People who leave a cat alone indoors want something that keeps it hunting. They need a battery toy that stands on a hard floor and teases the cat with a furry tail, which shows, hides, and shows again in another place. It should start when a cat passes in front of it, or when the owner presses it. A chewed tail must be replaceable without opening the body.

The buyer is a chain of pet shops that sells under its own name and reopens the price every year. It wants 6.50 euros ex works, without cells, for 60,000 toys a year. The maker moulds plastic toys. Its tools open and shut along one line, with no side cores, and assembly is by hand with screwdrivers.

| Need | Target or limit |
|---|---|
| Size, for the shelf carton | 220 × 220 × 70 mm at most |
| Mass with cells | 350 g at most |
| Supply | 4.5 V from AA cells (IEC LR6, up to 14.5 × 50.5 mm) |
| Play on one set of cells | 10 h at 1 W |
| Tail speed, running free on fresh cells | 90 turns a minute |
| Tail held or pushed round | yields at 0.07 N m at most, unharmed |
| Pull on the tail | 70 N |
| Cat standing on top | 60 N |
| Fall onto its base | 750 mm, cells stay in |
| Cell access | only with a tool; no loose fastener |
| Cell put in backwards | no harm |
| Notices a cat in front | at 0.8 m |

**Design reasoning**

## What a cat does to it

Three loads matter. A cat stands on top with 60 N. It holds or bats the tail while the motor turns, and the drive may push back with no more than 0.07 N m. And it pulls: the toy weighs about 2.9 N and simply follows, unless the cat pins it down, and then the pull can reach 70 N.

## Show, hide, show again

One motor carries the tail round a vertical axis, under a broad bridge and past two opposite windows. A rocking arm behind one window would need a reversal at each end, and would show the tail in only one place.

The tail could also run above the works. It would then sit well off the floor, and a lid would have to open to change it. I put the works above and the tail below, with the floor left open: one screw from beneath frees the tail.

The radius adds up from the middle: 63.7 mm of bridge for cells, gears and board, 27.8 mm of window and 8.5 mm of rim make 100 mm. Each window is about 103 mm long. The tail is 23 mm wide and its tip sweeps a radius of 88 mm.

## Keeping the dome low

The tail, 13 mm thick, runs under a deck whose underside is at 20.4 mm. The motor stands upright above the deck. On top of the gear cover, at 41.6 mm, its tags would reach 62.2 mm and push the crown to about 70 mm, the whole limit. So the train climbs from the motor's pinion at the bottom to the output gear at the top, and the motor stands on a low step of the cover at 31.5 mm. Its tags end at 52.1 mm under a 60 mm crown.

## From 14,400 to 120 turns a minute

A small brushed motor runs at 14,400 rpm unloaded. Four spur stages, 34/12 × 38/12 × 40/12 × 48/12, give 119.6 to 1, so the arm would run at 120 rpm without friction. The drive gives 0.14 N m at stall with 4.5 V at the motor, and about 0.11 N m through cells, fuses and bridge.

A bought gearmotor would do the same, but its price is out of the maker's hands at each yearly talk. Moulded gears on 2 mm steel pins are not.

Three equal stages would need 59-tooth wheels. The last, with its cover, would reach 24.2 mm from the axis, and the wall of the battery bay stands at 23.7 mm. The bay cannot move out, because its far corners are already only about 1.4 mm from the shell.

Acetal and nylon alternate along the train, so no like pair meshes. The last stage has module 0.7 instead of 0.5, as it carries the most: 0.07 N m / 16.8 mm = 4.2 N on a tooth.

## Letting the cat win

Without a clutch, a swat must spin the rotor. Its inertia, ½ × 3 g × (4.5 mm)², is multiplied by 119.6² to 4.3 × 10⁻⁴ kg m² at the arm. Bringing that to 10 rad/s in 20 ms takes 0.22 N m, three times the limit.

So a nylon dog sits in a ring of twelve V detents inside the output gear, under a coil spring of 7.2 N, or 9.2 N on the crests. The flanks rise at about 30 degrees at a mean radius of 6.2 mm. With greased friction, 9.2 N × 6.2 mm × tan 38° = 0.045 N m. The dog's friction on its claws lifts that to about 0.05 N m. I allow 0.04 to 0.07 N m for scatter. On tired cells at 3.3 V the motor still stalls at about 0.08 N m, so the clutch slips first.

Two magnets in the hub cap pass a Hall switch on the main board. They turn with the arm, behind the clutch, so a slip does not lose the tail's position, and a held tail gives no pulse.

## Seventy newtons on a soft tail

The fur is sewn to a polyurethane blade whose eye lies round a post of the nylon arm, under a washer-head screw. At a stitch hole the blade carries 70 N / (3.6 × 3 mm) = 6.5 MPa. The hole's edge sees up to two and a half times that, still well under the 30 MPa or so at which polyurethane breaks.

The clutch lets the arm swing into line with the pull. The arm is a sickle, so that the tail trails, and its bend stands 15.2 mm off that line. On a section modulus of 41 mm³ that gives 26 MPa. The curve raises it to about 33 MPa at the inner edge, and tension adds 2 MPa. Damp nylon yields at some 45 MPa, so it bears the 35 MPa.

The acetal hub runs in a 14 mm collar, 10 mm long, and by its cap in the gear cover. The collar takes about 98 N, or 0.7 MPa, where ABS yields at some 40 MPa. A skirt on the arm overlaps the collar by 4 mm to keep hair out.

## Cells above a moving tail

Three AA cells lie side by side behind a door in the deck. The door alone carries them, so in a fall it could bow off its tabs. Two ribs, 5 mm high, run between the cells and make the plate about eight times as stiff.

Two tabs and one M2.5 screw hold the door. A retaining washer keeps the screw on it. At each plus end, lips pass only the pip, and a reversed cell stops about 0.5 mm short of its contact.

## Sixteen mouldings, no side cores

At 60,000 a year moulds pay for themselves, and every shape is drawn so that two halves release it. Shell, chassis, button, door and gear cover are ABS. The shell is 1.8 mm thick; 2.5 mm would add more than a third to its mass. Its windows are drafted 1 degree, so the mould halves shut off against each other there. The sides of the bridge come down onto the deck and help to carry the cat.

For 60 N on the crown, a full shallow dome sags by 0.41 × 60 × 195 / (2,200 × 1.8²) = 0.7 mm. The cut sides will add to that.

## Waking up

An infrared sensor looks level through a polyethylene lens with six small lenses inside, aimed 3 and 15 degrees upward. The main board carries the controller, motor bridge, Hall switch, beeper, button switch and lamp. Of these, only the button switch and lamp are in the model yet. The bridge has its own fuse, which trips at 0.5 A; the motor draws 0.8 A when stalled at a full 4.5 V. On tired cells a stall may stay below 0.5 A, and then the missing Hall pulse has to stop the motor. If it doesn't, the winding of 4.5 V / 0.8 A = 5.6 ohms goes on making up to 0.5² × 5.6 = 1.4 W of heat. So a bimetal cut-out is glued to the flat of the motor's can, in series with the motor, and opens at 70 °C, before ABS softens.

Seven thin wires run above the deck, to sockets of two, three and four ways, so no two plugs are alike. No wire crosses the turning joint or goes to the shell.

## Putting it together

The hub is stacked with its gear, dog, spring and cap. It drops into the chassis after the three compound gears, and the cover, with the motor and its cut-out, closes the train. The boards follow, and their leads are plugged in while all is open. The shell then lies on its crown, the works drop in, and four screws close it. The tail and its arm go on last, from below. Twelve of the sixteen screws are the same 2.6 × 8 mm.

## Check against the brief

- **Size:** met, 200 × 200 × 60 mm.
- **Mass:** met on an estimate of 300 g, of which shell and chassis take 155 g and the cells 69 g.
- **Supply:** met, three AA cells: 3 × 1.5 V = 4.5 V. The bay leaves 14.7 mm across for a cell of 14.5 mm, and 55.9 mm along for one of 50.5 mm and its spring.
- **10 h at 1 W:** missed on paper. It takes 10 Wh, or 3.3 Wh from each cell, and a good alkaline AA gives only about 2.5 Wh at that drain. I expect some 7 h, still to be tested. Before moulds are cut, the buyer must accept either 7 h or a heavier toy. Six cells give 15 Wh, but three more at 23 g make 369 g. That is past 350 g even before the larger dome and second bay, which are still to be laid out within 220 × 220 × 70 mm. The model has the smaller dome, with one bay for three cells.
- **90 turns a minute:** to be tested. The motor's unloaded speed gives 120 on fresh cells, before friction in the gears and drag on the fur. At 3.3 V that falls to about 88.
- **Yield at 0.07 N m:** to be tested; about 0.05 N m worked out.
- **70 N pull:** to be tested. Blade, arm and collar pass on paper; the fur's seam and the screwed joint of arm and hub are unproven.
- **60 N on top:** to be tested.
- **750 mm fall:** to be tested.
- **Cell access:** met, one captive screw.
- **Reversed cell:** met, by the lips and by a transistor on the board.
- **Tail change:** met, one screw from below.
- **Noticing a cat at 0.8 m:** to be tested.
- **Start by cat or button:** to be tested together with the controller's program, which is no part of this design.
- **Price:** not costed. It must be worked out against the 6.50 euros before moulds are ordered. The moulded train, the common screw and the plain moulds serve it.

I accept some weak spots. The sensor sees only a narrow sector in front. The fur clears the floor by 3.5 mm, so it will drag on deep carpet. The output gear on its spindle is acetal on acetal, and the dog on its claws is nylon on nylon, but both pairs rub only during a slip. Stopping on a missing Hall pulse depends on the controller's program. That alone I can't accept, with a jammed motor heating up in an empty home, so the thermal cut-out breaks its supply by itself. It adds to the price, and before release it must be proven in a stall on tired cells. It closes again as the motor cools, so a jammed motor may start and stop until the cells are flat.

design.py (build123d, millimetres) builds the pieces and their assembly, and ends with product, the parts list, where each made piece names the folder of its shop programs. Its other words: bodies: what moves as one, the first standing still; joins: how the copies of a body hold; joints: a tree, each at 0 in the pose drawn; holds_by: the pair that keeps a setting, or hand, or load; flexible: thin and springy; stops: copies that meet at the end of a range; couples: gears, screws, belts and cables; followers: pushed along until they touch; springs: their two ends; cables: drawn only; order: each copy with the way it comes from, and how far; show: about six seconds of the product at work; flexes: a piece that bends as the hinge; in_place: wound, tied or threaded where it sits; yearly: how many are made in a year; spec: the ratings, loads, sizes and flows of such a product; turn: leaves its place by turning; drives: what moves each axis; tools: tool points with their payload. Part 1 of 2:

FILE: design.py
"""Hide-and-seek cat toy: a geared motor sweeps a fur tail past two windows of a dome."""

import math
from functools import cache

from build123d import *


def sin(angle):
    return math.sin(math.radians(angle))


def cos(angle):
    return math.cos(math.radians(angle))


def tan(angle):
    return math.tan(math.radians(angle))


def polar(radius, angle, centre=(0, 0)):
    return centre[0] + radius * cos(angle), centre[1] + radius * sin(angle)


# Mouldings in general
WALL, SHELL_WALL, CHASSIS_WALL, THIN_WALL, RIB = 2, 1.8, 1.6, 1.4, 1.2
DRAFT, RIB_DRAFT = 1, 0.5
GAP, LEAD_IN, ROOT_R = 0.15, 0.3, 0.5
SCREW_D, SCREW_LENGTH, PILOT_D, SCREW_CLEAR_D, BOSS_D = 2.6, 8, 2.1, 2.9, 5.2

# Dome
RADIUS, CROWN_R, CREASE_R = 100, 79, 10
HEIGHT, SEAM_Z = 60, 3
SHOULDER_R, SHOULDER_Z = 51, 2  # the shoulder's arc and the height of its centre
SHOULDER_X = RADIUS - SHOULDER_R
CREASE_Z = SHOULDER_Z + math.sqrt(SHOULDER_R**2 - (CROWN_R - SHOULDER_X) ** 2)
SPHERE_R = (CROWN_R**2 + (HEIGHT - CREASE_Z) ** 2) / (2 * (HEIGHT - CREASE_Z))
SPHERE_Z = HEIGHT - SPHERE_R

# Scoops and windows
SCOOP_R, SCOOP_CENTRE, SCOOP_LEAN, SCOOP_BLEND = 42, (105.2, 51), 3, 1.5
WINDOW_X, WINDOW_BLEND = 91.5, 1
WINDOW_ARCS = ((83, 28), (41, 49), (4.2, 150), (17.5, 180))  # radius and end angle, from the rim round to the bridge

# Button, lamp and sensor lens, on the bridge's centre line
BUTTON_Y, BUTTON_D, BUTTON_GAP, BUTTON_EDGE, BUTTON_HOLE_BLEND = 31.5, 13.3, 0.3, 0.6, 1.2
BUTTON_PROUD, BUTTON_SEAT_Z, BUTTON_TRAVEL, BUTTON_KEY = 0.4, 52.6, 0.25, 1.6
BUTTON_FLANGE_D, BUTTON_FLANGE, BUTTON_FLOAT, BUTTON_STEM = 15.8, 1.2, 0.4, (3.6, RIB)  # it rests on the switch, with its flange clear of the seat
BUTTON_Z = BUTTON_SEAT_Z - BUTTON_FLOAT - BUTTON_FLANGE
LAMP_Y, LAMP_D, LAMP_HOLE_D = 53, 4, 4.5
LAMP_HEIGHT, LAMP_SPACER, LEAD_PITCH = 6.3, 2, 2.54
LENS_Y, LENS_D = 82.6, 10.6
LENS_TILT = math.degrees(math.asin((LENS_Y - SHOULDER_X) / SHOULDER_R))
LENS_PLANE = Plane(Location((0, LENS_Y, SHOULDER_Z + SHOULDER_R * cos(LENS_TILT)), (-LENS_TILT, 0, 0)))
LENS_RISE, LENS_WALL, LENS_SKIRT, LENS_GAP, LENS_SEAT_Z, LENS_FLANGE, LENS_WINDOW = 1.6, 0.8, 0.9, 0.1, 30, 1.2, (7.6, 41.2)
LENS_SCREWS, LENS_EAR_R = ((-9.5, -1.6), (9.5, -1.6)), 3
LENSLET_R, LENSLET_SAG = 15, 0.2  # with the lens's own crown they give a focal length of 11 mm
BEAMS = ((-11, 3), (0, 3), (11, 3), (-17, 15), (0, 15), (17, 15))  # bearing and height of each lenslet's view, in degrees

# Motion sensor, looking level along +Y from its upright board
PIR_Y, PIR_Z, PIR_D, PIR_HEIGHT, PIR_FLANGE, PIR_ELEMENT = 70, 38, 8.2, 4.5, 0.4, 3.5  # TO-5 can
PIR_LEADS = [polar(LEAD_PITCH, a) for a in (180, 270, 0)]
SENSOR_BOARD, SENSOR_TOP, SENSOR_PLAY = (26, 15, 1.2), 4.8, 0.15
SENSOR_WIRES = [(x, -8.5) for x in (-3.6, 0, 3.6)]
HOOK_X, HOOK_WIDTH, HOOK_BARB = 7.5, 3.6, 0.6
HOOK_Y, HOOK_Z = PIR_Y - SENSOR_BOARD[2], PIR_Z + SENSOR_TOP + SENSOR_PLAY

# Chassis
BASE_Z, DECK_TOP, COVE_R, WELL_R, WELL_DRAFT, LIP_HEIGHT = 1, 22, 8, 92.6, 1.5, 2.5
DECK_Z = DECK_TOP - CHASSIS_WALL
TOWERS, TOWER_Z, TOWER_BORE = ((44, 58), (-44, 58), (46, -61), (-46, -61)), 35, 6.2  # the shell fits one way round only
FOOT, FOOT_CORNER, FOOT_R, FOOT_ANGLES = (16, 4.5, 1.5), 2, 95.9, (45, 135, 225, 315)
LABEL, LABEL_CORNER, LABEL_AT = (44, 22, 0.2), 2, (0, 65)
SOUND_SLOT, SOUND_SLOTS, SOUND_PITCH, SOUND_AT = (14, 2.4), 5, 3.8, (7.6, 37)
DECK_RIB_X, DECK_RIB = 56, (110, 5)
WIRE_D, CLIP_SLOT, CLIP_HEIGHT = 1, 0.95, 5.5
BATTERY_CLIP, MOTOR_CLIP = (-42, 12), (47, 29)

# Battery bay for three IEC LR6 (AA) cells, 49.2 to 50.5 long, with its contacts and door
CELL_D, CELL_LENGTH, CELL_PITCH, CELL_Z, BAY_Y, BAY_ROOF = 14.3, 50.3, 16, 30.5, -48.5, 38
CELL_ROWS = ((BAY_Y + CELL_PITCH, -1), (BAY_Y, 1), (BAY_Y - CELL_PITCH, -1))  # y, and the end of the bay at which its plus lies
STRIP, CONTACT_HEIGHT, CONTACT_BARB, CONTACT_BITE, STUD_D, STUD_HEIGHT = 0.3, 15.6, 0.3, 0.15, 3, 0.7
CELL_SPRING_D, CELL_SPRING_WIRE, CELL_SPRING_COILS, CELL_SPRING_LENGTH, CELL_SPRING_FREE = 5.5, 0.5, 4, 5.6, 10  # 4.2 to 5.9 N over the cell's tolerance, and elastic down to solid
LIP_GAP, CONTACT_BRIDGE = 6.6, 4.6  # a spring or a pip passes between the lips; they keep a flat end 0.6 off the plus stud
LUG, LUG_HOLE_D = (5, 3.4), 1.5
POLE_SIGN, POLE_SIGN_X = (6, 1.2, 0.3), 17
RIBBON_WIDTH, RIBBON, RIBBON_LAP, RIBBON_END = 10, 0.2, 12, 20
CONTACT_WIDTH = LIP_GAP + 2 * RIB
CONTACT_X = (CELL_LENGTH + CELL_SPRING_LENGTH + STUD_HEIGHT) / 2 + STRIP
CONTACT_Z = BAY_ROOF - CONTACT_HEIGHT
BAY_WIDTH = 3 * CELL_PITCH - RIB
RIBBON_SLOT_Y = 1 - BAY_WIDTH / 2
SINGLE_CONTACTS = ((-1, BAY_Y + CELL_PITCH), (1, BAY_Y - CELL_PITCH))  # end of the bay, and y
DOUBLE_CONTACTS = ((1, BAY_Y + CELL_PITCH / 2), (-1, BAY_Y - CELL_PITCH / 2))
DOOR_X, DOOR_WIDTH, DOOR_GAP, DOOR_EAR = (-32, 35), 50, 0.25, 11
DOOR_TAB_Y, DOOR_TAB_WIDTH, DOOR_TAB_REACH, DOOR_TAB_PLAY = 11, 8, 2.5, 0.2
DOOR_RIB = (52, 1, 5)  # length, thickness and height of the two between the cells
DOOR_SCREW_X, DOOR_BOSS_D, DOOR_HEAD_Z, DOOR_BOSS_Z, KEEPER_D, KEEPER = -38, 8.8, 22.6, 24.6, 6, 0.5
NUT_FLATS, NUT_HEIGHT, NUT_PRESS, NUT_FLOAT = 5, 2, 0.06, 0.5  # ISO 4032 M2.5
NUT_Z = DOOR_BOSS_Z + KEEPER + THIN_WALL

# Gear train of 119.6 : 1, from the motor to the output gear
STAGES = ((0.5, 12, 34, 0.3), (0.5, 12, 38, 0.3), (0.5, 12, 40, 0.3), (0.7, 12, 48, 0.3))  # module, pinion, wheel, the pinion's shift
STAGE_BEARINGS = (245, 310, 5, 30)  # from each wheel's axis to its pinion's
PRESSURE_ANGLE, ADDENDUM, DEDENDUM, BACKLASH = 20, 1, 1.25, 0.16  # in modules; contact ratio 1.5, and over 1.1 with all play
FIRST_WHEEL_Z, WHEEL_STEP, WHEEL_FACE, OUTPUT_FACE, END_FLOAT = 23.5, 3, 2.5, 3.5, 0.3
PIN_D, PIN_LENGTHS, PIN_Z = 2, (12, 20, 20), (19.4, 21.4, 21.4)  # ISO 2338
PIN_POST_D, PIN_CAP_D, PIN_CAP, PIN_SEAT_D, PIN_PRESS, PIN_GRIP, PIN_PLAY = 4.2, 3.6, 1.4, 2.04, 0.03, 5, 0.1
WHEEL_Z = [FIRST_WHEEL_Z + k * WHEEL_STEP for k in range(len(STAGES))]
PINION_TOP = [z + face + 0.5 for z, face in zip(WHEEL_Z[1:], (WHEEL_FACE, WHEEL_FACE, OUTPUT_FACE))]
OUTPUT_TOP = WHEEL_Z[-1] + OUTPUT_FACE

# Motor of size 030 and gear cover
MOTOR_D, MOTOR_FLATS, MOTOR_LENGTH, MOTOR_BOSS_D, MOTOR_SHAFT_D, MOTOR_SHAFT, MOTOR_HOLES = 15.5, 12, 18.6, 4.7, 1.5, 8.5, 8.5
MOTOR_TAGS, MOTOR_TAG_HEIGHT, MOTOR_FLAT, PINION_FACE, PINION_PRESS = 10.4, 2, 0.5, 3.2, 0.05
CUTOUT, CUTOUT_X, CUTOUT_PITCH, CUTOUT_LEAD = (6, 3, 15), -1.5, 4, (1, 0.4, 3)  # thermal cut-out on the flat of the can
LEDGE_Z, LID_Z, COVER_ROOM, COVER_STEP, BEARING_TOP = 30.1, 40.2, 0.8, 0.9, 43
MOTOR_Z = LEDGE_Z + THIN_WALL
COVER_SCREWS = ((-22, 11), (46.5, -9))

# Hub: it runs in the chassis's collar and, by its cap, in the gear cover
HUB_D, HUB_Z, HUB_PLAY, COLLAR_Z, FLANGE_Z, FLANGE_D, HUB_FLANGE = 14, 12, 0.2, 14, 24, 18, 1.5
SOCKET_D, SOCKET_FLATS, SOCKET_TOP, STUB_PLAY = 10, 8, 22.5, 0.1
SPINDLE_D, SPINDLE_FLATS, SPINDLE_TOP, SPINDLE_PLAY, SLEEVE_D, SLEEVE_TOP = 6.4, 5.2, 38.4, 0.14, 9, 34.3
CAP_Z, CAP_JOURNAL_D, CAP_PLAY, CAP_SHOULDER_D = 36.8, 8.6, 0.15, 11.5
MAGNET_D, MAGNET_HEIGHT, MAGNET_R, MAGNET_Z, MAGNET_PRESS = 5, 2, 10, 37.8, 0.06

# Slip clutch between the output gear and the hub: it gives way at 0.04 to 0.07 N m
CUP_Z, CUP_D, DETENTS, DETENT, DETENT_LAND = 26, 16.8, 12, 0.8, 2  # the land in degrees
DOG_D, DOG_TOP, DOG_PLAY, CLUTCH_LIFT, CLAW_R, CLAW = 15.6, 34.6, 0.3, 1.1, 7.1, (1.5, 4)
SPRING_D, SPRING_WIRE, SPRING_COILS, SPRING_FREE = 11.5, 0.9, 2, 9.8
DETENT_Z = CUP_Z + CHASSIS_WALL
DOG_Z = DETENT_Z + DETENT
SPRING_Z = DOG_Z + CHASSIS_WALL
SPRING_LENGTH = CAP_Z - SPRING_Z

# Arm and tail core
DRUM_D, DRUM_TOP, ARM_BEND_R, ARM_BEND_X, ARM_SECTION = 25.4, 18, 20, 15, (11, 7)
EYE_X, EYE_D, EYE_POST_D, EYE_NECK_R, MOUTH_X, TAIL_SCREW_LENGTH = 24, 10, 5, 2, 33, 6
CORE_WIDTH, CORE_THICKNESS, CORE_IN_FUR, STITCH_D, STITCHES = 5, 3, 28, 1.4, (4, 12, 20)

# Tail
TAIL_HEADING, TAIL_OFFSET, TAIL_ROOT, TAIL_LENGTH, TAIL_WIDTH, TAIL_REACH = 229, 32, 39, 43, 23, 88
TAIL_Z, TAIL_THICKNESS, TAIL_LAG = 10, 13, 25
LOCK_D, LOCK_LENGTH = 3.4, 14
FUR_RINGS = ((1.5, 8, 0.22, 1), (5, 12, 0.45, 1.05), (10, 13, 0.66, 1), (15, 14, 0.66, 0.95), (20, 14, 0.68, 1), (24, 14, 0.68, 1))  # station, locks, share of the section at root and tip
FUR_FRINGE = ((13, 0), (12, 2.2), (12, -2.2))  # locks across the tip, and their level
HUB_ANGLE = TAIL_HEADING - TAIL_LAG  # the hub's X points at the fur

# Main board and its side-entry JST PH sockets
BOARD, BOARD_Y, BOARD_TOP, BOARD_CORNER, BOARD_TONGUE = (55, 32, 1.6), 42, 45, 3, (10, 7)  # the tongue's width, and how near the hub it ends
BOARD_SCREWS, BOARD_PEGS, BOARD_PEG_D, BEEPER_AT, BEEPER_LEADS = ((-22, -10), (22, -10)), ((-9, 12.5), (9, 12.5)), 2, (12, -8), 5
TACT_BODY, TACT_HEIGHT, TACT_LEGS = (6, 6, 3.5), 5, (6.5, 4.5)
SOCKET_PITCH, SOCKET_HEIGHT, SOCKET_BACK, SOCKET_MOUTH, SOCKET_DEPTH, PLUG_GRIP = 2, 4.8, 1.35, 6.25, 4.2, 2
SOCKETS = {"battery": (-1, -1.5, 2), "sensor": (-1, 8, 3), "motor": (1, 3, 4)}  # edge, y and ways: no two plugs are alike
SOCKET_X = BOARD[0] / 2 - SOCKET_MOUTH
BOARD_Z = BOARD_TOP - BOARD[2]

ON_BASE = (Align.CENTER, Align.CENTER, Align.MIN)
HANGING = (Align.CENTER, Align.CENTER, Align.MAX)


def lay_out_train():
    """The axis of each shaft from the motor to the output gear, and the turn that brings its teeth into mesh."""
    axes, turns = [(0, 0)], [HUB_ANGLE]
    for (module, pinion, wheel, _), bearing in zip(STAGES[::-1], STAGE_BEARINGS[::-1]):
        axes.insert(0, polar(module * (pinion + wheel) / 2, bearing, axes[0]))
        turns.insert(0, (bearing + 180 + 180 / pinion - (turns[0] - bearing) * wheel / pinion) % 360)
    return axes, turns


AXES, TURNS = lay_out_train()
MOTOR_AT, GEARS_AT = AXES[0], AXES[1:-1]


# ---------------------------------------------------------------- features that recur


def post(d, root, tip, draft=RIB_DRAFT, mode=Mode.ADD):
    """A round post, or the room of a core pin: d across at its tip, and wider toward its root."""
    radii = (d / 2 + abs(tip - root) * tan(draft), d / 2)
    with Locations((0, 0, min(root, tip))):
        Cone(*(radii if tip > root else radii[::-1]), abs(tip - root), align=ON_BASE, mode=mode)


def block(length, width, root, tip, draft=RIB_DRAFT, corner=0, mode=Mode.ADD):
    """A rib or pocket: length by width at its tip, and larger toward its root."""
    grow = abs(tip - root) * tan(draft)
    with BuildPart() as drafted:
        for z, more in ((root, grow), (tip, 0)):
            with BuildSketch(Plane.XY.offset(z)):
                if corner:
                    RectangleRounded(length + 2 * more, width + 2 * more, corner + more)
                else:
                    Rectangle(length + 2 * more, width + 2 * more)
        loft(ruled=True)
    add(drafted.part, mode=mode)


def turned(*points):
    """The solid of revolution of an outline of (radius, z) points."""
    with BuildPart() as solid:
        with BuildSketch(Plane.XZ):
            with BuildLine():
                Polyline(*points, close=True)
            make_face()
        revolve(axis=Axis.Z)
    return solid.part


def pilot(d, mouth, floor, draft=0):
    """A cored hole with a lead-in at its mouth; d across at half its depth."""
    way, taper = math.copysign(LEAD_IN, floor - mouth), abs(floor - mouth) / 2 * tan(draft)
    add(turned((0, mouth), (d / 2 + taper + LEAD_IN, mouth), (d / 2 + taper, mouth + way), (d / 2 - taper, floor), (0, floor)), mode=Mode.SUBTRACT)


def round_roots(builder, z):
    """Rounds the root of all that stands on, or hangs from, the largest flat face at height z."""
    face = builder.faces().filter_by(Plane.XY).filter_by_position(Axis.Z, z - 0.01, z + 0.01).sort_by(SortBy.AREA)[-1]
    fillet(face.inner_wires().edges(), ROOT_R)


def belt(circles, grow=0):
    """The outline of a belt laid round circles of (x, y, radius)."""
    touched = [max(circles, key=lambda c: c[0] * cos(a) + c[1] * sin(a) + c[2]) for a in range(360)]
    ring = [c for c, before in zip(touched, touched[-1:] + touched) if c != before]
    pairs = list(zip(ring, ring[1:] + ring[:1]))
    normals = [math.degrees(math.atan2(b[1] - a[1], b[0] - a[0]) - math.acos((a[2] - b[2]) / math.dist(a[:2], b[:2]))) for a, b in pairs]
    with BuildSketch() as outline:
        with BuildLine():
            for (a, b), start, end in zip(pairs, normals[-1:] + normals, normals):
                CenterArc(a[:2], a[2] + grow, start, (end - start) % 360)
                Line(polar(a[2] + grow, end, a), polar(b[2] + grow, end, b))
        make_face()
    return outline.sketch


def drawn(outline, root, tip, draft=DRAFT):
    """An outline drawn from its root to its tip with draft; outline(grow) gives its sketch."""
    with BuildPart() as solid:
        for z, grow in ((root, abs(tip - root) * tan(draft)), (tip, 0)):
            with BuildSketch(Plane.XY.offset(z)):
                add(outline(grow))
        loft(ruled=True)
    return solid.part


def d_section(d, flat):
    """A round with one flat, so far from its centre."""
    with BuildSketch() as section:
        Circle(d / 2)
        with Locations((flat, 0)):
            Rectangle(d, d, align=(Align.MIN, Align.CENTER), mode=Mode.SUBTRACT)
    return section.sketch


def double_d(d, flats):
    """The outline of a round with two flats."""

    def outline(grow):
        with BuildSketch() as section:
            Circle(d / 2 + grow)
            Rectangle(flats + 2 * grow, 2 * d, mode=Mode.INTERSECT)
        return section.sketch

    return outline


def teeth(module, count, shift):
    """An involute spur outline with round roots and a tooth on +X."""
    pitch = module * count / 2
    base, tip, root = pitch * cos(PRESSURE_ANGLE), pitch + (ADDENDUM + shift) * module, pitch - (DEDENDUM - shift) * module
    thickness = module * (math.pi / 2 + 2 * shift * tan(PRESSURE_ANGLE) - BACKLASH / 2)

    def half_angle(radius):
        roll = math.acos(min(base / radius, 1))
        return math.degrees(thickness / (2 * pitch) + tan(PRESSURE_ANGLE) - (math.tan(roll) - roll)) - PRESSURE_ANGLE

    foot = root + 0.25 * module
    radii = (foot, (max(base, foot) + tip) / 2, tip)
    with BuildSketch() as outline:
        with BuildLine():
            for k in range(count):
                at, step = 360 * k / count, 360 / count
                rising, falling = ([polar(r, at + side * half_angle(r)) for r in radii] for side in (-1, 1))
                ThreePointArc(*rising)
                Line(rising[-1], falling[-1])
                ThreePointArc(*falling)
                ThreePointArc(falling[0], polar(root, at + step / 2), polar(foot, at + step - half_angle(foot)))
        make_face()
    return outline.sketch


def crown_z(radius, inset=0):
    return SPHERE_Z + math.sqrt((SPHERE_R - inset) ** 2 - radius**2)


def shoulder_r(z, inset=0):
    return SHOULDER_X + math.sqrt((SHOULDER_R - inset) ** 2 - (z - SHOULDER_Z) ** 2)


# ---------------------------------------------------------------- shell


@cache
def dome(inset=0):
    """A spherical crown on a round shoulder, with a soft crease between them."""
    crown, shoulder = SPHERE_R - inset, SHOULDER_R - inset
    apart = math.hypot(SHOULDER_X, SHOULDER_Z - SPHERE_Z)
    angle = math.atan2(SHOULDER_Z - SPHERE_Z, SHOULDER_X) - math.acos((crown**2 + apart**2 - shoulder**2) / (2 * crown * apart))
    top, crease, foot = (0, HEIGHT - inset), polar(crown, math.degrees(angle), (0, SPHERE_Z)), (shoulder_r(SEAM_Z, inset), SEAM_Z)
    with BuildPart() as solid:
        with BuildSketch(Plane.XZ) as profile:
            with BuildLine():
                RadiusArc(top, crease, crown)
                RadiusArc(crease, foot, shoulder)
                Polyline(foot, (0, SEAM_Z), top)
            make_face()
            fillet(profile.vertices().sort_by_distance((*crease, 0))[0], CREASE_R - inset)
        revolve(axis=Axis.Z)
    return solid.part


@cache
def scoops(grow=0):
    """The two hollows that run along Y and leave the bridge and the rims."""
    radius = SCOOP_R + grow
    side, bottom = polar(radius, 180 + SCOOP_LEAN, SCOOP_CENTRE), polar(radius, 270, SCOOP_CENTRE)
    top = polar(HEIGHT / 2, 90 + SCOOP_LEAN, side)
    with BuildPart() as solid:
        with BuildSketch(Plane.XZ):
            with BuildLine():
                RadiusArc(side, bottom, -radius)
                Polyline(bottom, (bottom[0], top[1]), top, side)
            make_face()
        extrude(amount=RADIUS, both=True)
        mirror(about=Plane.YZ)
    return solid.part


def window_outline(grow):
    with BuildSketch() as outline:
        with BuildLine():
            point, start = (WINDOW_X + grow, 0), 0
            for radius, end in WINDOW_ARCS:
                centre = polar(-(radius + grow), start, point)
                if start:
                    CenterArc(centre, radius + grow, start, end - start)
                    CenterArc((centre[0], -centre[1]), radius + grow, -end, end - start)
                else:
                    CenterArc(centre, radius + grow, -end, 2 * end)
                point, start = polar(radius + grow, end, centre), end
            Line(point, (point[0], -point[1]))
        make_face()
    return outline.sketch


@cache
def windows(grow=0, bottom=SEAM_Z):
    """The two lens-shaped openings, true to size at the deck and drafted upward."""
    with BuildPart() as solid:
        add(drawn(lambda more: window_outline(grow + more + (bottom - DECK_Z) * tan(DRAFT)), HEIGHT, bottom))
        mirror(about=Plane.YZ)
    return solid.part


@cache
def skin():
    """The outside of the toy."""
    with BuildPart() as solid:
        add(dome())
        add(scoops(), mode=Mode.SUBTRACT)
        hollows = [f for f in solid.faces() if f.geom_type in (GeomType.CYLINDER, GeomType.PLANE) and f.center().Z > SEAM_Z + 1]
        fillet([e for f in hollows for e in f.edges() if e.geom_type != GeomType.LINE], SCOOP_BLEND)
        add(windows(), mode=Mode.SUBTRACT)
        lips = solid.edges(Select.LAST).filter_by_position(Axis.Z, SEAM_Z + 1, HEIGHT).sort_by(Axis.X)
        fillet([lips[0], lips[-1]], WINDOW_BLEND)
    return solid.part


@cache
def shell_room():
    """The hollow of the shell; the sides of the bridge come down to the deck."""
    with BuildPart() as solid:
        add(dome(SHELL_WALL))
        add(scoops(SHELL_WALL), mode=Mode.SUBTRACT)
        add(windows(SHELL_WALL, DECK_TOP), mode=Mode.SUBTRACT)
    return solid.part


def lens_column(grow, bottom):
    """The lens's oval, drawn straight along the shell's pull."""
    top = LENS_PLANE.origin.Z + LENS_D / 2

    def oval(more):
        with BuildSketch() as outline:
            Ellipse(LENS_D / 2 + grow + more, LENS_D / 2 * cos(LENS_TILT) + grow + more)
        return outline.sketch

    return drawn(lambda more: oval(more - LENS_D / 2 * tan(RIB_DRAFT)), bottom, top, RIB_DRAFT)


def lens_hole():
    return Pos(0, LENS_Y) * lens_column(LENS_GAP, LENS_SEAT_Z)


def make_shell():
    lens_bosses = [(x, LENS_Y + y) for x, y in LENS_SCREWS]
    nut_stop_z = NUT_Z + NUT_HEIGHT + NUT_FLOAT
    button_hole_d = BUTTON_D + 2 * BUTTON_GAP
    with BuildPart() as inner:  # bosses, gussets and the button's guide
        with Locations(*TOWERS):
            post(BOSS_D, HEIGHT, TOWER_Z)
            block(BOSS_D + 5, 1, HEIGHT, TOWER_Z + 3)
        with Locations(*lens_bosses):
            post(BOSS_D - 0.4, HEIGHT, LENS_SEAT_Z)
            pilot(PILOT_D, LENS_SEAT_Z, CREASE_Z, RIB_DRAFT)
        with Locations((DOOR_SCREW_X, BAY_Y)):  # shuts the door's nut in
            post(BOSS_D - 0.4, HEIGHT, nut_stop_z)
            post(SCREW_CLEAR_D, nut_stop_z, HEIGHT, mode=Mode.SUBTRACT)
        with Locations((0, BUTTON_Y)):
            post(button_hole_d + 2 * RIB, HEIGHT, BUTTON_SEAT_Z)
        add(dome(SHELL_WALL / 2), mode=Mode.INTERSECT)
    with BuildPart() as shell:
        add(skin())
        add(shell_room(), mode=Mode.SUBTRACT)
        add(inner.part)
        with Locations((0, BUTTON_Y)):
            post(button_hole_d, BUTTON_SEAT_Z - 1, HEIGHT, mode=Mode.SUBTRACT)
        fillet(shell.edges(Select.LAST).sort_by(Axis.Z)[-1], BUTTON_HOLE_BLEND)
        with Locations((0, BUTTON_Y, BUTTON_SEAT_Z)):
            Cone(button_hole_d / 2 + LEAD_IN, button_hole_d / 2 - LEAD_IN, 2 * LEAD_IN, align=ON_BASE, mode=Mode.SUBTRACT)
        with Locations((0, BUTTON_Y - button_hole_d / 2)):
            block(BUTTON_KEY + 0.4, 4, BUTTON_SEAT_Z - 1, BUTTON_SEAT_Z + 2.4, mode=Mode.SUBTRACT)
        with Locations((0, LAMP_Y, crown_z(LAMP_Y))):
            Cylinder(LAMP_HOLE_D / 2, 4 * SHELL_WALL, mode=Mode.SUBTRACT)
        with Locations((0, LAMP_Y, crown_z(LAMP_Y, SHELL_WALL))), Locations(Rot(-math.degrees(math.asin(LAMP_Y / SPHERE_R)), 0, 0)):  # leads the lamp in
            Cone(LAMP_HOLE_D / 2 + 1, LAMP_HOLE_D / 2 - 1, 2, mode=Mode.SUBTRACT)
        add(lens_hole(), mode=Mode.SUBTRACT)
        for at in TOWERS:
            with Locations(at):
                pilot(PILOT_D, TOWER_Z, crown_z(math.hypot(*at) + PILOT_D / 2, SHELL_WALL) + 0.3, RIB_DRAFT)
    return shell.part


def make_button():
    with BuildPart() as hollow:
        post(BUTTON_D - 2 * RIB - 0.2, BUTTON_Z, HEIGHT)
        with Locations((0, -BUTTON_Y, BUTTON_PROUD)):
            add(dome(THIN_WALL), mode=Mode.INTERSECT)
        fillet(hollow.faces().sort_by(Axis.Z)[-1].edges(), ROOT_R)
    with BuildPart() as button:
        post(BUTTON_D - 0.1, BUTTON_Z, HEIGHT)
        with Locations((0, -BUTTON_Y, BUTTON_PROUD)):
            add(dome(), mode=Mode.INTERSECT)
        fillet(button.faces().sort_by(Axis.Z)[-1].edges(), BUTTON_EDGE)
        with Locations((0, 0, BUTTON_Z)):  # flange, key and stem
            Cylinder(BUTTON_FLANGE_D / 2, BUTTON_FLANGE, align=ON_BASE)
        with Locations((0, -BUTTON_D / 2)):
            block(BUTTON_KEY, 2.2, BUTTON_Z, BUTTON_SEAT_Z + 1.6)
        add(hollow.part, mode=Mode.SUBTRACT)
        for size in (BUTTON_STEM, BUTTON_STEM[::-1]):
            block(*size, crown_z(BUTTON_Y, THIN_WALL) + 1, BOARD_TOP + TACT_HEIGHT)
    return button.part


def lens_crown(inset):
    """The lens's crown, carried straight down from its widest circle; with its centre and radius."""
    radius = ((LENS_D / 2) ** 2 + LENS_RISE**2) / (2 * LENS_RISE)
    centre = LENS_PLANE.from_local_coords((0, 0, LENS_RISE - radius)) - Vector(0, LENS_Y)
    radius -= inset
    with BuildPart() as solid:
        with BuildSketch(Plane.XZ):
            with BuildLine():
                RadiusArc((0, radius), (radius, 0), radius)
                Polyline((radius, 0), (radius, -LENS_D), (0, -LENS_D), (0, radius))
            make_face()
        revolve(axis=Axis.Z)
    return Pos(centre) * Rot(0, 0, -90) * solid.part, centre, radius


@cache
def lens_room():
    """The hollow of the lens, with a lenslet on each beam and a window toward the sensor."""
    crown, centre, radius = lens_crown(LENS_WALL)
    element, bottom = Vector(0, PIR_Y + PIR_ELEMENT - LENS_Y, PIR_Z) - centre, LENS_SEAT_Z - LENS_FLANGE
    with BuildPart() as room:
        add(lens_column(-LENS_SKIRT, bottom))
        add(crown, mode=Mode.INTERSECT)
        with Locations((0, -LENS_D / 4 - LENS_SKIRT / 2)):
            block(LENS_WINDOW[0], LENS_D / 4, bottom, LENS_WINDOW[1], DRAFT)
        for bearing, height in BEAMS:
            way = Vector(sin(bearing) * cos(height), cos(bearing) * cos(height), sin(height))
            along = math.sqrt(element.dot(way) ** 2 + radius**2 - element.length**2) - element.dot(way)
            with Locations(centre + (element + way * along).normalized() * (radius - LENSLET_SAG + LENSLET_R)):
                Sphere(LENSLET_R, rotation=(0, 90, 0), mode=Mode.SUBTRACT)
    return room.part


def make_lens():
    """A shallow polyethylene dome on an oval skirt, screwed to the shell by its flange."""
    with BuildPart() as lens:
        add(lens_column(0, LENS_SEAT_Z))
        add(lens_crown(0)[0], mode=Mode.INTERSECT)
        with BuildSketch(Plane.XY.offset(LENS_SEAT_Z)):
            add(belt([(*LENS_SCREWS[0], LENS_EAR_R), (0, -1, 2 * LENS_EAR_R), (*LENS_SCREWS[1], LENS_EAR_R)]))
            with Locations(*LENS_SCREWS):
                Circle(SCREW_CLEAR_D / 2, mode=Mode.SUBTRACT)
        extrude(amount=LENS_FLANGE, dir=(0, 0, -1))
        add(lens_room(), mode=Mode.SUBTRACT)
    return lens.part


# ---------------------------------------------------------------- chassis and battery door


def dish(grow=0):
    """The round well in which the tail runs."""
    top = DECK_Z + grow
    with BuildPart() as solid:
        with BuildSketch(Plane.XZ) as profile:
            corner = (WELL_R + grow - (top - BASE_Z) * tan(WELL_DRAFT), top)
            with BuildLine():
                Polyline((0, BASE_Z), (WELL_R + grow, BASE_Z), corner, (0, top), close=True)
            make_face()
            fillet(profile.vertices().sort_by_distance((*corner, 0))[0], COVE_R + grow)
        revolve(axis=Axis.Z)
    return solid.part


def door_outline(grow):
    with BuildSketch() as outline:
        with Locations((sum(DOOR_X) / 2, 0)):
            RectangleRounded(DOOR_X[1] - DOOR_X[0] + 2 * grow, DOOR_WIDTH + 2 * grow, 2 + grow)
        with Locations((DOOR_SCREW_X + DOOR_EAR / 2, 0)):
            SlotCenterToCenter(DOOR_EAR, DOOR_EAR + 2 * grow)
    return outline.sketch


def on_board(places):
    return [(x, BOARD_Y + y) for x, y in places]


@cache
def hook_ways():
    """The windows in the deck through which the undersides of the hooks' barbs are moulded."""
    with BuildPart() as way:
        for z, more in ((DECK_Z, 1), (HOOK_Z, 0)):
            with BuildSketch(Plane.XY.offset(z)):
                with Locations((HOOK_X, HOOK_Y - (HOOK_Z - z) * tan(RIB_DRAFT))):
                    Rectangle(HOOK_WIDTH + 0.6 + 2 * more, 2 + more, align=(Align.CENTER, Align.MIN))
        loft(ruled=True)
        mirror(about=Plane.YZ)
    return way.part


def sensor_holder():
    """Two slotted posts for the sensor board's edges, and two hooks that snap over its top."""
    length, height, thickness = SENSOR_BOARD
    lean, foot = (HOOK_Z - DECK_TOP) * tan(RIB_DRAFT), PIR_Z + SENSOR_TOP - height
    with BuildPart() as holder:
        with Locations((length / 2, PIR_Y - thickness / 2)):
            block(2 * RIB + 0.4, thickness + 2 * RIB, DECK_TOP, PIR_Z)
            with Locations((-RIB, 0)):
                block(2 * RIB + SENSOR_PLAY, thickness + SENSOR_PLAY / 2, PIR_Z, foot, mode=Mode.SUBTRACT)
                block(2 * RIB + SENSOR_PLAY, thickness + SENSOR_PLAY / 2, PIR_Z, PIR_Z - 1, 20, mode=Mode.SUBTRACT)
        with BuildPart() as hook:
            for z, more in ((DECK_TOP, lean), (HOOK_Z + THIN_WALL, 0)):
                with BuildSketch(Plane.XY.offset(z)):
                    with Locations((HOOK_X, HOOK_Y + HOOK_BARB)):
                        Rectangle(HOOK_WIDTH + 2 * more, RIB + HOOK_BARB + more, align=(Align.CENTER, Align.MAX))
            loft(ruled=True)
            chamfer(hook.faces().sort_by(Axis.Z)[-1].edges().sort_by(Axis.Y)[-1], HOOK_BARB + 0.4)
        add(hook.part)
        mirror(about=Plane.YZ)
    return holder.part


@cache
def chassis_underside():
    """All that is open from below: the well, the bay with its slots, the door's rebate and the screw wells."""
    slot = STRIP + 0.1
    lips_x = CONTACT_X - slot - RIB
    with BuildPart() as room:
        add(dish())
        post(HUB_D + 2 * WALL, DECK_Z, COLLAR_Z, mode=Mode.SUBTRACT)
        with Locations(GEARS_AT[0]):  # deepens the seat of the lowest gear's pin
            post(PIN_POST_D, DECK_Z, PIN_Z[0] - 1, mode=Mode.SUBTRACT)
        round_roots(room, DECK_Z)
        with Locations((0, BAY_Y)):
            add(drawn(lambda grow: door_outline(DOOR_GAP + grow), DECK_Z, DECK_TOP))
            block(2 * lips_x, BAY_WIDTH, DECK_TOP, BAY_ROOF)
        for end, y in DOUBLE_CONTACTS:  # room for the bridge between two legs
            with Locations((end * (CONTACT_X - RIB), y)):
                block(2 * RIB, CELL_PITCH - LIP_GAP + RIB, DECK_TOP, CONTACT_Z + CONTACT_BRIDGE + 0.8)
        for y, plus in CELL_ROWS:
            with Locations((0, y)):
                with GridLocations(2 * CONTACT_X - slot, 0, 2, 1):
                    block(slot, CONTACT_WIDTH, DECK_TOP, BAY_ROOF)
                with GridLocations(2 * lips_x + RIB, 0, 2, 1):
                    block(RIB + 0.2, LIP_GAP, DECK_TOP, BAY_ROOF)
            for end, sign in ((-plus, POLE_SIGN[:2]), (plus, POLE_SIGN[:2]), (plus, POLE_SIGN[1::-1])):  # minus and plus, sunk into the roof
                with Locations((end * POLE_SIGN_X, y)):
                    block(*sign, BAY_ROOF, BAY_ROOF + POLE_SIGN[2], 10)
        with Locations((0, BAY_Y)), GridLocations(CELL_LENGTH / 2, CELL_PITCH, 2, 2):  # ribs between the cells; the ribbon passes between them
            block(CELL_LENGTH / 4, 1, BAY_ROOF, CELL_Z - 1, mode=Mode.SUBTRACT)
        with Locations((DOOR_SCREW_X, BAY_Y)):
            post(DOOR_BOSS_D + 0.8, DECK_TOP, DOOR_BOSS_Z)
            post(KEEPER_D + 2 * GAP, DOOR_BOSS_Z, DOOR_BOSS_Z + KEEPER)
        with Locations(*TOWERS):
            post(TOWER_BORE, DECK_Z, TOWER_Z - WALL, DRAFT)
        with Locations(*on_board(BOARD_SCREWS)):
            post(BOSS_D - 1.4, DECK_Z, TOWER_Z - THIN_WALL, DRAFT)
        with Locations(LABEL_AT):
            block(LABEL[0] + 1, LABEL[1] + 1, DECK_Z, DECK_Z + LABEL[2] + 0.1, corner=LABEL_CORNER + 0.5)
        add(hook_ways())
    return room.part


def hexagon(flats):
    def outline(grow):
        with BuildSketch() as section:
            RegularPolygon(flats / 2 + grow, 6, major_radius=False)
        return section.sketch

    return outline


def make_chassis():
    lip_r, lip_top = shoulder_r(SEAM_Z + LIP_HEIGHT, SHELL_WALL) - GAP, SEAM_Z + LIP_HEIGHT
    frame_top, bay_top = DECK_TOP + CHASSIS_WALL, BAY_ROOF + THIN_WALL
    nut_top, peg_r = NUT_Z + NUT_HEIGHT + NUT_FLOAT - 0.1, BOARD_PEG_D / 2
    with BuildPart() as chassis:
        add(dish(CHASSIS_WALL))
        add(turned((WELL_R, BASE_Z), (RADIUS - 0.7, BASE_Z), (RADIUS, BASE_Z + 0.7), (RADIUS, SEAM_Z), (lip_r + 0.1, SEAM_Z), (lip_r, lip_top - 0.5), (lip_r - LEAD_IN, lip_top), (lip_r - RIB, lip_top), (lip_r - RIB - 0.05, SEAM_Z), (WELL_R, SEAM_Z)))
        with Locations((0, BAY_Y)):  # battery bay
            add(drawn(lambda grow: door_outline(DOOR_GAP + CHASSIS_WALL + grow), DECK_TOP, frame_top))
            block(2 * (CONTACT_X + THIN_WALL), BAY_WIDTH + 2 * THIN_WALL, frame_top, bay_top, corner=THIN_WALL)
        with Locations((DOOR_SCREW_X, BAY_Y)):
            post(DOOR_BOSS_D + 0.8 + 2 * THIN_WALL, frame_top, DOOR_BOSS_Z + CHASSIS_WALL)
            post(NUT_FLATS / cos(30) + 2 * THIN_WALL, DOOR_BOSS_Z + CHASSIS_WALL, nut_top)
        with Locations(*TOWERS):  # screw towers
            post(TOWER_BORE + 2 * THIN_WALL, DECK_TOP, TOWER_Z + 1.5, DRAFT)
        post(HUB_D + 2 * WALL, DECK_TOP, FLANGE_Z)  # the hub's collar
        for at, wheel_z in zip(GEARS_AT, WHEEL_Z):
            with Locations(at):
                post(PIN_POST_D, DECK_TOP, wheel_z)
        with Locations(*COVER_SCREWS):
            post(BOSS_D, DECK_TOP, LEDGE_Z)
        with Locations(*on_board(BOARD_SCREWS)):  # the main board lies on four posts
            post(BOSS_D + 1.4, DECK_TOP, TOWER_Z, DRAFT)
            post(BOSS_D, TOWER_Z, BOARD_Z)
        with Locations((DECK_RIB_X, 0), (-DECK_RIB_X, 0)):
            block(1, DECK_RIB[0], DECK_TOP, DECK_TOP + DECK_RIB[1], DRAFT)
        round_roots(chassis, DECK_TOP)
        round_roots(chassis, frame_top)
        with Locations(*on_board(BOARD_PEGS)):
            for size in ((BOSS_D, RIB), (RIB, BOSS_D)):
                block(*size, DECK_TOP, BOARD_Z)
            post(BOARD_PEG_D + 0.6, DECK_TOP, BOARD_Z)
            add(turned((0, BOARD_Z), (peg_r, BOARD_Z), (peg_r - 0.02, BOARD_TOP + 0.5), (peg_r - LEAD_IN, BOARD_TOP + 1), (0, BOARD_TOP + 1)))
        with Locations(BATTERY_CLIP, MOTOR_CLIP), GridLocations(CLIP_SLOT + RIB, 0, 2, 1):
            block(RIB, 4, DECK_TOP, DECK_TOP + CLIP_HEIGHT)
        with Locations(MOTOR_AT):  # keeps the pinion from creeping off its shaft
            post(PIN_POST_D, DECK_TOP, MOTOR_Z - MOTOR_SHAFT - 0.5)
        add(sensor_holder())
        add(chassis_underside(), mode=Mode.SUBTRACT)
        add(scoops(SHELL_WALL + GAP), mode=Mode.SUBTRACT)
        add(windows(), mode=Mode.SUBTRACT)
        bore = (HUB_D + HUB_PLAY) / 2
        add(turned((0, COLLAR_Z), (bore - (FLANGE_Z - COLLAR_Z) * tan(RIB_DRAFT), COLLAR_Z), (bore, FLANGE_Z - LEAD_IN), (bore + LEAD_IN, FLANGE_Z), (0, FLANGE_Z)), mode=Mode.SUBTRACT)
        for at, wheel_z, floor in zip(GEARS_AT, WHEEL_Z, PIN_Z):
            with Locations(at):
                pilot(PIN_D - PIN_PRESS, wheel_z, floor)
                if wheel_z > floor + PIN_GRIP + 1:  # above the seat, the bore has draft
                    post(PIN_D - PIN_PRESS + 0.02, wheel_z, floor + PIN_GRIP, mode=Mode.SUBTRACT)
        with Locations(*COVER_SCREWS):
            pilot(PILOT_D, LEDGE_Z, DECK_TOP - 0.4, RIB_DRAFT)
        with Locations(*on_board(BOARD_SCREWS)):
            pilot(PILOT_D, BOARD_Z, TOWER_Z, RIB_DRAFT)
        with Locations((DOOR_SCREW_X, BAY_Y)):  # the screw draws the nut down onto its pocket's floor
            add(drawn(hexagon(NUT_FLATS - NUT_PRESS), nut_top, NUT_Z, RIB_DRAFT), mode=Mode.SUBTRACT)
            add(drawn(hexagon(NUT_FLATS - NUT_PRESS), nut_top, nut_top - LEAD_IN, 45), mode=Mode.SUBTRACT)
            Cylinder(SCREW_CLEAR_D / 2, NUT_Z, align=ON_BASE, mode=Mode.SUBTRACT)
        with Locations((0, BAY_Y + RIBBON_SLOT_Y, BAY_ROOF)):
            Box(RIBBON_WIDTH + 1, RIB, THIN_WALL, align=ON_BASE, mode=Mode.SUBTRACT)
        with Locations(*TOWERS):
            pilot(BOSS_D + 0.3, TOWER_Z + 1.5, TOWER_Z)
            Cylinder(SCREW_CLEAR_D / 2, TOWER_Z, align=ON_BASE, mode=Mode.SUBTRACT)
        with Locations(*[(DOOR_X[1] - 0.5, BAY_Y + side * DOOR_TAB_Y) for side in (-1, 1)]):  # ways for the door's tabs
            block(9, DOOR_TAB_WIDTH + 0.6, frame_top, DECK_TOP - DOOR_TAB_PLAY, DRAFT, mode=Mode.SUBTRACT)
        with Locations(*[(end * (CONTACT_X - RIB / 2), y, BAY_ROOF) for end, y in SINGLE_CONTACTS]):  # slots for the solder lugs
            Box(RIB, LUG[1] + 0.6, WALL, align=ON_BASE, mode=Mode.SUBTRACT)
        with BuildSketch(Plane.XY.offset(DECK_Z)):  # the beeper's grille
            with Locations(SOUND_AT), GridLocations(SOUND_PITCH, 0, SOUND_SLOTS, 1):
                SlotOverall(*SOUND_SLOT, rotation=90)
        extrude(amount=CHASSIS_WALL, mode=Mode.SUBTRACT)
        with BuildSketch(Plane.XY.offset(BASE_Z)):
            with Locations(*[Location(polar(FOOT_R, a), a + 90) for a in FOOT_ANGLES]):
                RectangleRounded(FOOT[0] + 0.4, FOOT[1] + 0.4, FOOT_CORNER + 0.2)
        extrude(amount=FOOT[2] - BASE_Z, mode=Mode.SUBTRACT)
    return chassis.part


def make_door():
    with BuildPart() as door:
        add(drawn(lambda grow: door_outline(grow - CHASSIS_WALL * tan(DRAFT)), DECK_TOP, DECK_Z))
        with Locations((DOOR_SCREW_X, 0)):
            post(DOOR_BOSS_D, DECK_TOP, DOOR_BOSS_Z)
            post(5.6, DECK_Z, DOOR_HEAD_Z, mode=Mode.SUBTRACT)
            Cylinder(SCREW_CLEAR_D / 2, DOOR_BOSS_Z, align=ON_BASE, mode=Mode.SUBTRACT)
        with Locations(*[(DOOR_X[1] + DOOR_TAB_REACH / 2 - 0.8, side * DOOR_TAB_Y) for side in (-1, 1)]):
            block(DOOR_TAB_REACH + 1.6, DOOR_TAB_WIDTH, DECK_TOP, DECK_TOP + 1.4, DRAFT, corner=0.6)
        with Locations((-CELL_LENGTH / 4, 0), (CELL_LENGTH / 4, 0)):  # ribs that hold the cells up
            block(RIB, BAY_WIDTH - 3, DECK_TOP, CELL_Z - CELL_D / 2 - 0.25, DRAFT)
        with GridLocations(0, CELL_PITCH, 1, 2):  # ribs that keep the door from bowing off its tabs when the toy is dropped
            block(*DOOR_RIB[:2], DECK_TOP, DECK_TOP + DOOR_RIB[2], DRAFT)
    return door.part


def contact_blank(cells):
    """The flat outline of a contact: X runs up the slot. A single one has a solder lug, a double one two legs on a bridge."""
    half = (CONTACT_WIDTH + (cells - 1) * CELL_PITCH) / 2
    tooth = half + (CONTACT_HEIGHT - 4) * tan(RIB_DRAFT) + CONTACT_BITE
    side = [(0, half - CONTACT_BARB), (3, half - CONTACT_BARB), (3, tooth), (4, tooth), (6, half - 0.1), (CONTACT_HEIGHT - 0.6, half - 0.1), (CONTACT_HEIGHT, half - 0.7)]
    if cells == 1:
        side += [(CONTACT_HEIGHT, LUG[1] / 2), (CONTACT_HEIGHT + LUG[0] - 0.6, LUG[1] / 2), (CONTACT_HEIGHT + LUG[0], LUG[1] / 2 - 0.6)]
    else:
        inside = half - CONTACT_WIDTH + 0.1
        side += [(CONTACT_HEIGHT, inside + 0.6), (CONTACT_HEIGHT - 0.6, inside), (CONTACT_BRIDGE + 0.6, inside), (CONTACT_BRIDGE, inside - 0.6)]
    return [(x, -y) for x, y in side] + side[::-1]


def contact_hole(cells):
    """The wire's hole in the lug, or the pilot hole in the bridge."""
    return (CONTACT_HEIGHT + LUG[0] - LUG[1] / 2 if cells == 1 else CONTACT_BRIDGE / 2), 0


def stud_places(cells):
    return [(CELL_Z - CONTACT_Z, (k - (cells - 1) / 2) * CELL_PITCH) for k in range(cells)]


def contact(cells):
    """A plate with an embossed stud for each cell: it meets the plus pip, or centres the spring of the minus end."""
    with BuildPart() as plate:
        with BuildSketch():
            Polygon(*contact_blank(cells), align=None)
            with Locations(contact_hole(cells)):
                Circle(LUG_HOLE_D / 2, mode=Mode.SUBTRACT)
        extrude(amount=STRIP)
        for z, mode in ((STRIP, Mode.ADD), (0, Mode.SUBTRACT)):
            with Locations(*[(*at, z) for at in stud_places(cells)]):
                Cone(STUD_D / 2 + STUD_HEIGHT, STUD_D / 2, STUD_HEIGHT, align=ON_BASE, mode=mode)
    return plate.part


def make_single_contact():
    return contact(1)


def make_double_contact():
    return contact(2)


def coil(d, wire, length):
    with BuildPart() as spring:
        Cylinder(d / 2, length, align=ON_BASE)
        Cylinder(d / 2 - wire, length, align=ON_BASE, mode=Mode.SUBTRACT)
    return spring.part


def make_cell_spring():
    return coil(CELL_SPRING_D, CELL_SPRING_WIRE, CELL_SPRING_LENGTH)


def make_foot():
    with BuildPart() as foot:
        with BuildSketch():
            RectangleRounded(*FOOT[:2], FOOT_CORNER)
        extrude(amount=FOOT[2])
    return foot.part


def make_label():
    with BuildPart() as label:
        with BuildSketch():
            RectangleRounded(*LABEL[:2], LABEL_CORNER)
        extrude(amount=LABEL[2])
    return label.part


# ---------------------------------------------------------------- gear train


def make_pinion():
    module, count, _, shift = STAGES[0]
    with BuildPart() as pinion:
        extrude(teeth(module, count, shift), amount=PINION_FACE, dir=(0, 0, 1))
        with BuildSketch():
            add(d_section(MOTOR_SHAFT_D - PINION_PRESS, MOTOR_FLAT - PINION_PRESS / 2))
        extrude(amount=PINION_FACE, mode=Mode.SUBTRACT)
        with Locations((0, 0, PINION_FACE)):
            Cone(MOTOR_FLAT - 0.1, MOTOR_SHAFT_D / 2 + LEAD_IN, 2 * LEAD_IN, align=HANGING, mode=Mode.SUBTRACT)
    return pinion.part


def compound_gear(k):
    """The wheel of stage k under the pinion of the next stage."""
    (module, _, wheel, shift), (next_module, pinion, _, next_shift) = STAGES[k], STAGES[k + 1]
    height = PINION_TOP[k] - WHEEL_Z[k]
    with BuildPart() as gear:
        extrude(teeth(next_module, pinion, next_shift), amount=height, dir=(0, 0, 1))
        extrude(teeth(module, wheel, -shift), amount=WHEEL_FACE, dir=(0, 0, 1))
        pilot(PIN_D + PIN_PLAY, 0, height)
    return gear.part


def make_first_gear():
    return compound_gear(0)


def make_second_gear():
    return compound_gear(1)


def make_third_gear():
    return compound_gear(2)


def detents():
    """The clutch's ring of V teeth on z = 0; their flanks rise at 30 degrees, and there is a flat only 2 degrees wide between them."""
    crest, foot = DETENT_LAND / 2, 180 / DETENTS - DETENT_LAND / 2
    with BuildPart() as tooth:
        for r in (SLEEVE_D / 2 - 0.5, CUP_D / 2 + 0.5):
            with BuildSketch(Plane.YZ.offset(r)):
                Polygon((-r * tan(foot), 0), (r * tan(foot), 0), (r * tan(crest), DETENT), (-r * tan(crest), DETENT), align=None)
        loft(ruled=True)
    return [Rot(0, 0, 360 * k / DETENTS) * tooth.part for k in range(DETENTS)]

def make_output_gear():
    """It turns freely on the hub's spindle, and drives it through the clutch that lies in its cup."""
    module, _, wheel, shift = STAGES[-1]
    rim_r, web_z = module * (wheel / 2 - DEDENDUM - shift) - CHASSIS_WALL, OUTPUT_TOP - CHASSIS_WALL
    bore, taper = (SPINDLE_D + SPINDLE_PLAY) / 2, (SLEEVE_TOP - CUP_Z) * tan(RIB_DRAFT)
    with BuildPart() as gear:
        with BuildSketch(Plane.XY.offset(WHEEL_Z[-1])):
            add(teeth(module, wheel, -shift))
        extrude(amount=OUTPUT_FACE, dir=(0, 0, 1))
        post(2 * rim_r, WHEEL_Z[-1], web_z, DRAFT, mode=Mode.SUBTRACT)
        post(CUP_D + 2 * THIN_WALL, web_z, CUP_Z)
        fillet(gear.edges().filter_by_position(Axis.Z, web_z - 0.01, web_z + 0.01).filter_by(GeomType.CIRCLE).filter_by(lambda e: e.radius < rim_r + 0.1), ROOT_R)
        post(CUP_D, OUTPUT_TOP, DETENT_Z, mode=Mode.SUBTRACT)
        post(SLEEVE_D - 2 * taper, DETENT_Z, SLEEVE_TOP)
        with Locations((0, 0, DETENT_Z)):
            add(detents())
        add(turned((0, CUP_Z), (bore + LEAD_IN, CUP_Z), (bore, CUP_Z + LEAD_IN), (bore - taper, SLEEVE_TOP), (0, SLEEVE_TOP)), mode=Mode.SUBTRACT)
    return gear.part


def wheel_room(k):
    """The circle that the wheel of stage k needs inside the cover."""
    module, _, wheel, shift = STAGES[k]
    return (*AXES[k + 1], module * (wheel / 2 + ADDENDUM - shift) + COVER_ROOM)


@cache
def cover_tiers(wall):
    """The gear cover's two steps; with no wall, the room inside them."""
    upper = [wheel_room(3), wheel_room(2), (*GEARS_AT[1], 4.5)]
    lower = [(x, y, r + COVER_STEP) for x, y, r in upper] + [wheel_room(1), wheel_room(0), (*MOTOR_AT, MOTOR_D / 2)]
    lower += [(*at, BOSS_D / 2 + 2) for at in COVER_SCREWS]
    with BuildPart() as solid:
        for circles, root, top, edge in ((lower, DECK_TOP, LEDGE_Z + wall, ROOT_R), (upper, LEDGE_Z + wall, LID_Z + wall, ROOT_R + wall / 2)):
            add(drawn(lambda grow: belt(circles, wall + grow), root, top))
            fillet(solid.faces().sort_by(Axis.Z)[-1].edges(), edge)
    return solid.part


def make_gear_cover():
    lid_top = LID_Z + THIN_WALL
    with BuildPart() as cover:
        add(cover_tiers(THIN_WALL))
        add(cover_tiers(0), mode=Mode.SUBTRACT)
        for at, top, roof, pin_z, length in zip(GEARS_AT, PINION_TOP, (LEDGE_Z, LID_Z, LID_Z), PIN_Z, PIN_LENGTHS):
            with Locations(at):
                post(PIN_POST_D, roof, top + END_FLOAT)
                post(PIN_CAP_D, roof + THIN_WALL, roof + THIN_WALL + PIN_CAP)  # closes the pin in
                mouth, floor = top + END_FLOAT, pin_z + length + END_FLOAT
                pilot(PIN_SEAT_D + (floor - mouth) * tan(RIB_DRAFT), mouth, floor, RIB_DRAFT)
        post(CAP_JOURNAL_D + 2 * CHASSIS_WALL, lid_top, BEARING_TOP)  # the hub's upper bearing
        pilot(CAP_JOURNAL_D + CAP_PLAY, LID_Z, BEARING_TOP)
        with Locations(MOTOR_AT):
            pilot(MOTOR_BOSS_D + 0.1, MOTOR_Z, LEDGE_Z)
            with Locations((0, 0, LEDGE_Z)), GridLocations(MOTOR_HOLES, 0, 2, 1):
                Cylinder(0.9, THIN_WALL, align=ON_BASE, mode=Mode.SUBTRACT)
        with Locations(*[(*at, LEDGE_Z) for at in COVER_SCREWS]):
            Cylinder(SCREW_CLEAR_D / 2, THIN_WALL, align=ON_BASE, mode=Mode.SUBTRACT)
    return cover.part


# ---------------------------------------------------------------- hub, clutch, arm and tail


def hub_socket(play):
    """The double-D that keys the arm to the hub."""
    return lambda grow: double_d(SOCKET_D - play, SOCKET_FLATS - play)(grow - (SOCKET_TOP - HUB_Z) * tan(RIB_DRAFT))


def spindle_key(play):
    """The double-D that keys the cap to the hub."""
    return double_d(SPINDLE_D - 2 * (SPINDLE_TOP - CUP_Z) * tan(RIB_DRAFT) - 0.1 + play, SPINDLE_FLATS + play)


def make_hub():
    foot_r, flange_top, key_z = HUB_D / 2 - (FLANGE_Z - HUB_Z) * tan(RIB_DRAFT), FLANGE_Z + HUB_FLANGE, SLEEVE_TOP + 0.1
    land_r, middle = SLEEVE_D / 2 + 0.5, (SOCKET_TOP + SPINDLE_TOP) / 2
    with BuildPart() as hub:
        add(turned((0, HUB_Z), (foot_r - LEAD_IN, HUB_Z), (foot_r, HUB_Z + LEAD_IN), (HUB_D / 2, FLANGE_Z), (FLANGE_D / 2, FLANGE_Z), (FLANGE_D / 2 - 0.03, flange_top), (land_r + 0.5, flange_top), (land_r, CUP_Z),
                   (SPINDLE_D / 2, CUP_Z), (SPINDLE_D / 2 - (key_z - CUP_Z) * tan(RIB_DRAFT), key_z), (0, key_z)))
        add(drawn(spindle_key(0), key_z, SPINDLE_TOP, RIB_DRAFT))
        chamfer(hub.faces().sort_by(Axis.Z)[-1].edges(), LEAD_IN)
        add(drawn(hub_socket(0), HUB_Z, SOCKET_TOP, RIB_DRAFT), mode=Mode.SUBTRACT)
        chamfer(hub.faces().sort_by(Axis.Z)[0].inner_wires()[0].edges(), LEAD_IN)
        pilot(PILOT_D, SOCKET_TOP, middle - RIB / 2, RIB_DRAFT)
        pilot(PILOT_D, SPINDLE_TOP, middle + RIB / 2, RIB_DRAFT)
    return hub.part


def make_clutch_dog():
    """It rides up over the output gear's detents against the spring; the cap's claws lie in its two slots."""
    bore = (SLEEVE_D + DOG_PLAY) / 2
    with BuildPart() as dog:
        with Locations(Pos(0, 0, DOG_Z) * Rot(180, 0, 180 / DETENTS)):
            add(detents())
        post(DOG_D - 0.2, DOG_Z, DETENT_Z, mode=Mode.INTERSECT)
        post(DOG_D - 2 * (DOG_TOP - DOG_Z) * tan(RIB_DRAFT), DOG_Z, DOG_TOP)
        post(SPRING_D + 1, DOG_TOP, SPRING_Z, mode=Mode.SUBTRACT)
        with GridLocations(2 * CLAW_R, 0, 2, 1):
            block(2 * CLAW[0], CLAW[1] + DOG_PLAY / 2, DOG_TOP, SPRING_Z, mode=Mode.SUBTRACT)
            block(2 * CLAW[0], CLAW[1] + DOG_PLAY / 2, DOG_TOP, DOG_TOP - 0.6, 30, mode=Mode.SUBTRACT)
        Cylinder(bore, DOG_TOP, align=ON_BASE, mode=Mode.SUBTRACT)
    return dog.part


def make_clutch_spring():
    return coil(SPRING_D, SPRING_WIRE, SPRING_LENGTH)


def make_hub_cap():
    """It is keyed and screwed to the hub, holds the spring down, and carries the magnets that mark the two windows."""
    shoulder_z, socket_z, cup_r = LID_Z - END_FLOAT, SLEEVE_TOP + END_FLOAT, MAGNET_D / 2 + 1
    with BuildPart() as cap:
        with BuildSketch(Plane.XY.offset(CAP_Z)):
            add(belt([(0, 0, CUP_D / 2), (0, MAGNET_R, cup_r + 0.2), (0, -MAGNET_R, cup_r + 0.2)]))
        extrude(amount=THIN_WALL, dir=(0, 0, 1))
        post(CAP_SHOULDER_D, CAP_Z, shoulder_z)
        post(CAP_JOURNAL_D - 0.03, shoulder_z, BEARING_TOP)
        chamfer(cap.faces().sort_by(Axis.Z)[-1].edges(), LEAD_IN)
        post(SLEEVE_D, CAP_Z, socket_z)
        with GridLocations(2 * CLAW_R, 0, 2, 1):
            block(*CLAW, CAP_Z, SPRING_Z + CLUTCH_LIFT)
        with GridLocations(0, 2 * MAGNET_R, 1, 2):
            post(2 * cup_r, CAP_Z, MAGNET_Z + MAGNET_HEIGHT)
            pilot(MAGNET_D - MAGNET_PRESS, MAGNET_Z + MAGNET_HEIGHT, MAGNET_Z)
        add(drawn(spindle_key(STUB_PLAY / 2), socket_z, SPINDLE_TOP, RIB_DRAFT), mode=Mode.SUBTRACT)
        chamfer(cap.edges(Select.LAST).group_by(Axis.Z)[0], LEAD_IN)
        post(BOSS_D + 0.2, BEARING_TOP, shoulder_z, mode=Mode.SUBTRACT)
        Cylinder(SCREW_CLEAR_D / 2, BEARING_TOP, align=ON_BASE, mode=Mode.SUBTRACT)
    return cap.part


def tail_axis(x):
    """A plane square to the tail, in the arm's own frame."""
    return Plane((x, -TAIL_OFFSET, TAIL_Z), x_dir=(0, 1, 0), z_dir=(1, 0, 0))


def core_outline(grow, length):
    """The tail core's eye and blade, about the eye's centre."""
    with BuildSketch() as outline:
        Circle(EYE_D / 2 + grow)
        with Locations((length / 2, 0)):
            SlotOverall(length + 2 * grow, CORE_WIDTH + 2 * grow)
        fillet(outline.vertices().sort_by(Axis.X).filter_by_position(Axis.X, 1, EYE_D / 2 + grow - 0.1), EYE_NECK_R - grow)
    return outline.sketch


@cache
def tail_pocket():
    """The room for the core's eye, open downward; the eye cannot pass the channel that aims the tail."""
    with BuildPart() as room:
        with Locations((EYE_X, -TAIL_OFFSET)):
            add(drawn(lambda grow: core_outline(GAP + grow, MOUTH_X - EYE_X + CORE_WIDTH), TAIL_Z - ARM_SECTION[1] / 2, TAIL_Z + CORE_THICKNESS / 2))
    return room.part
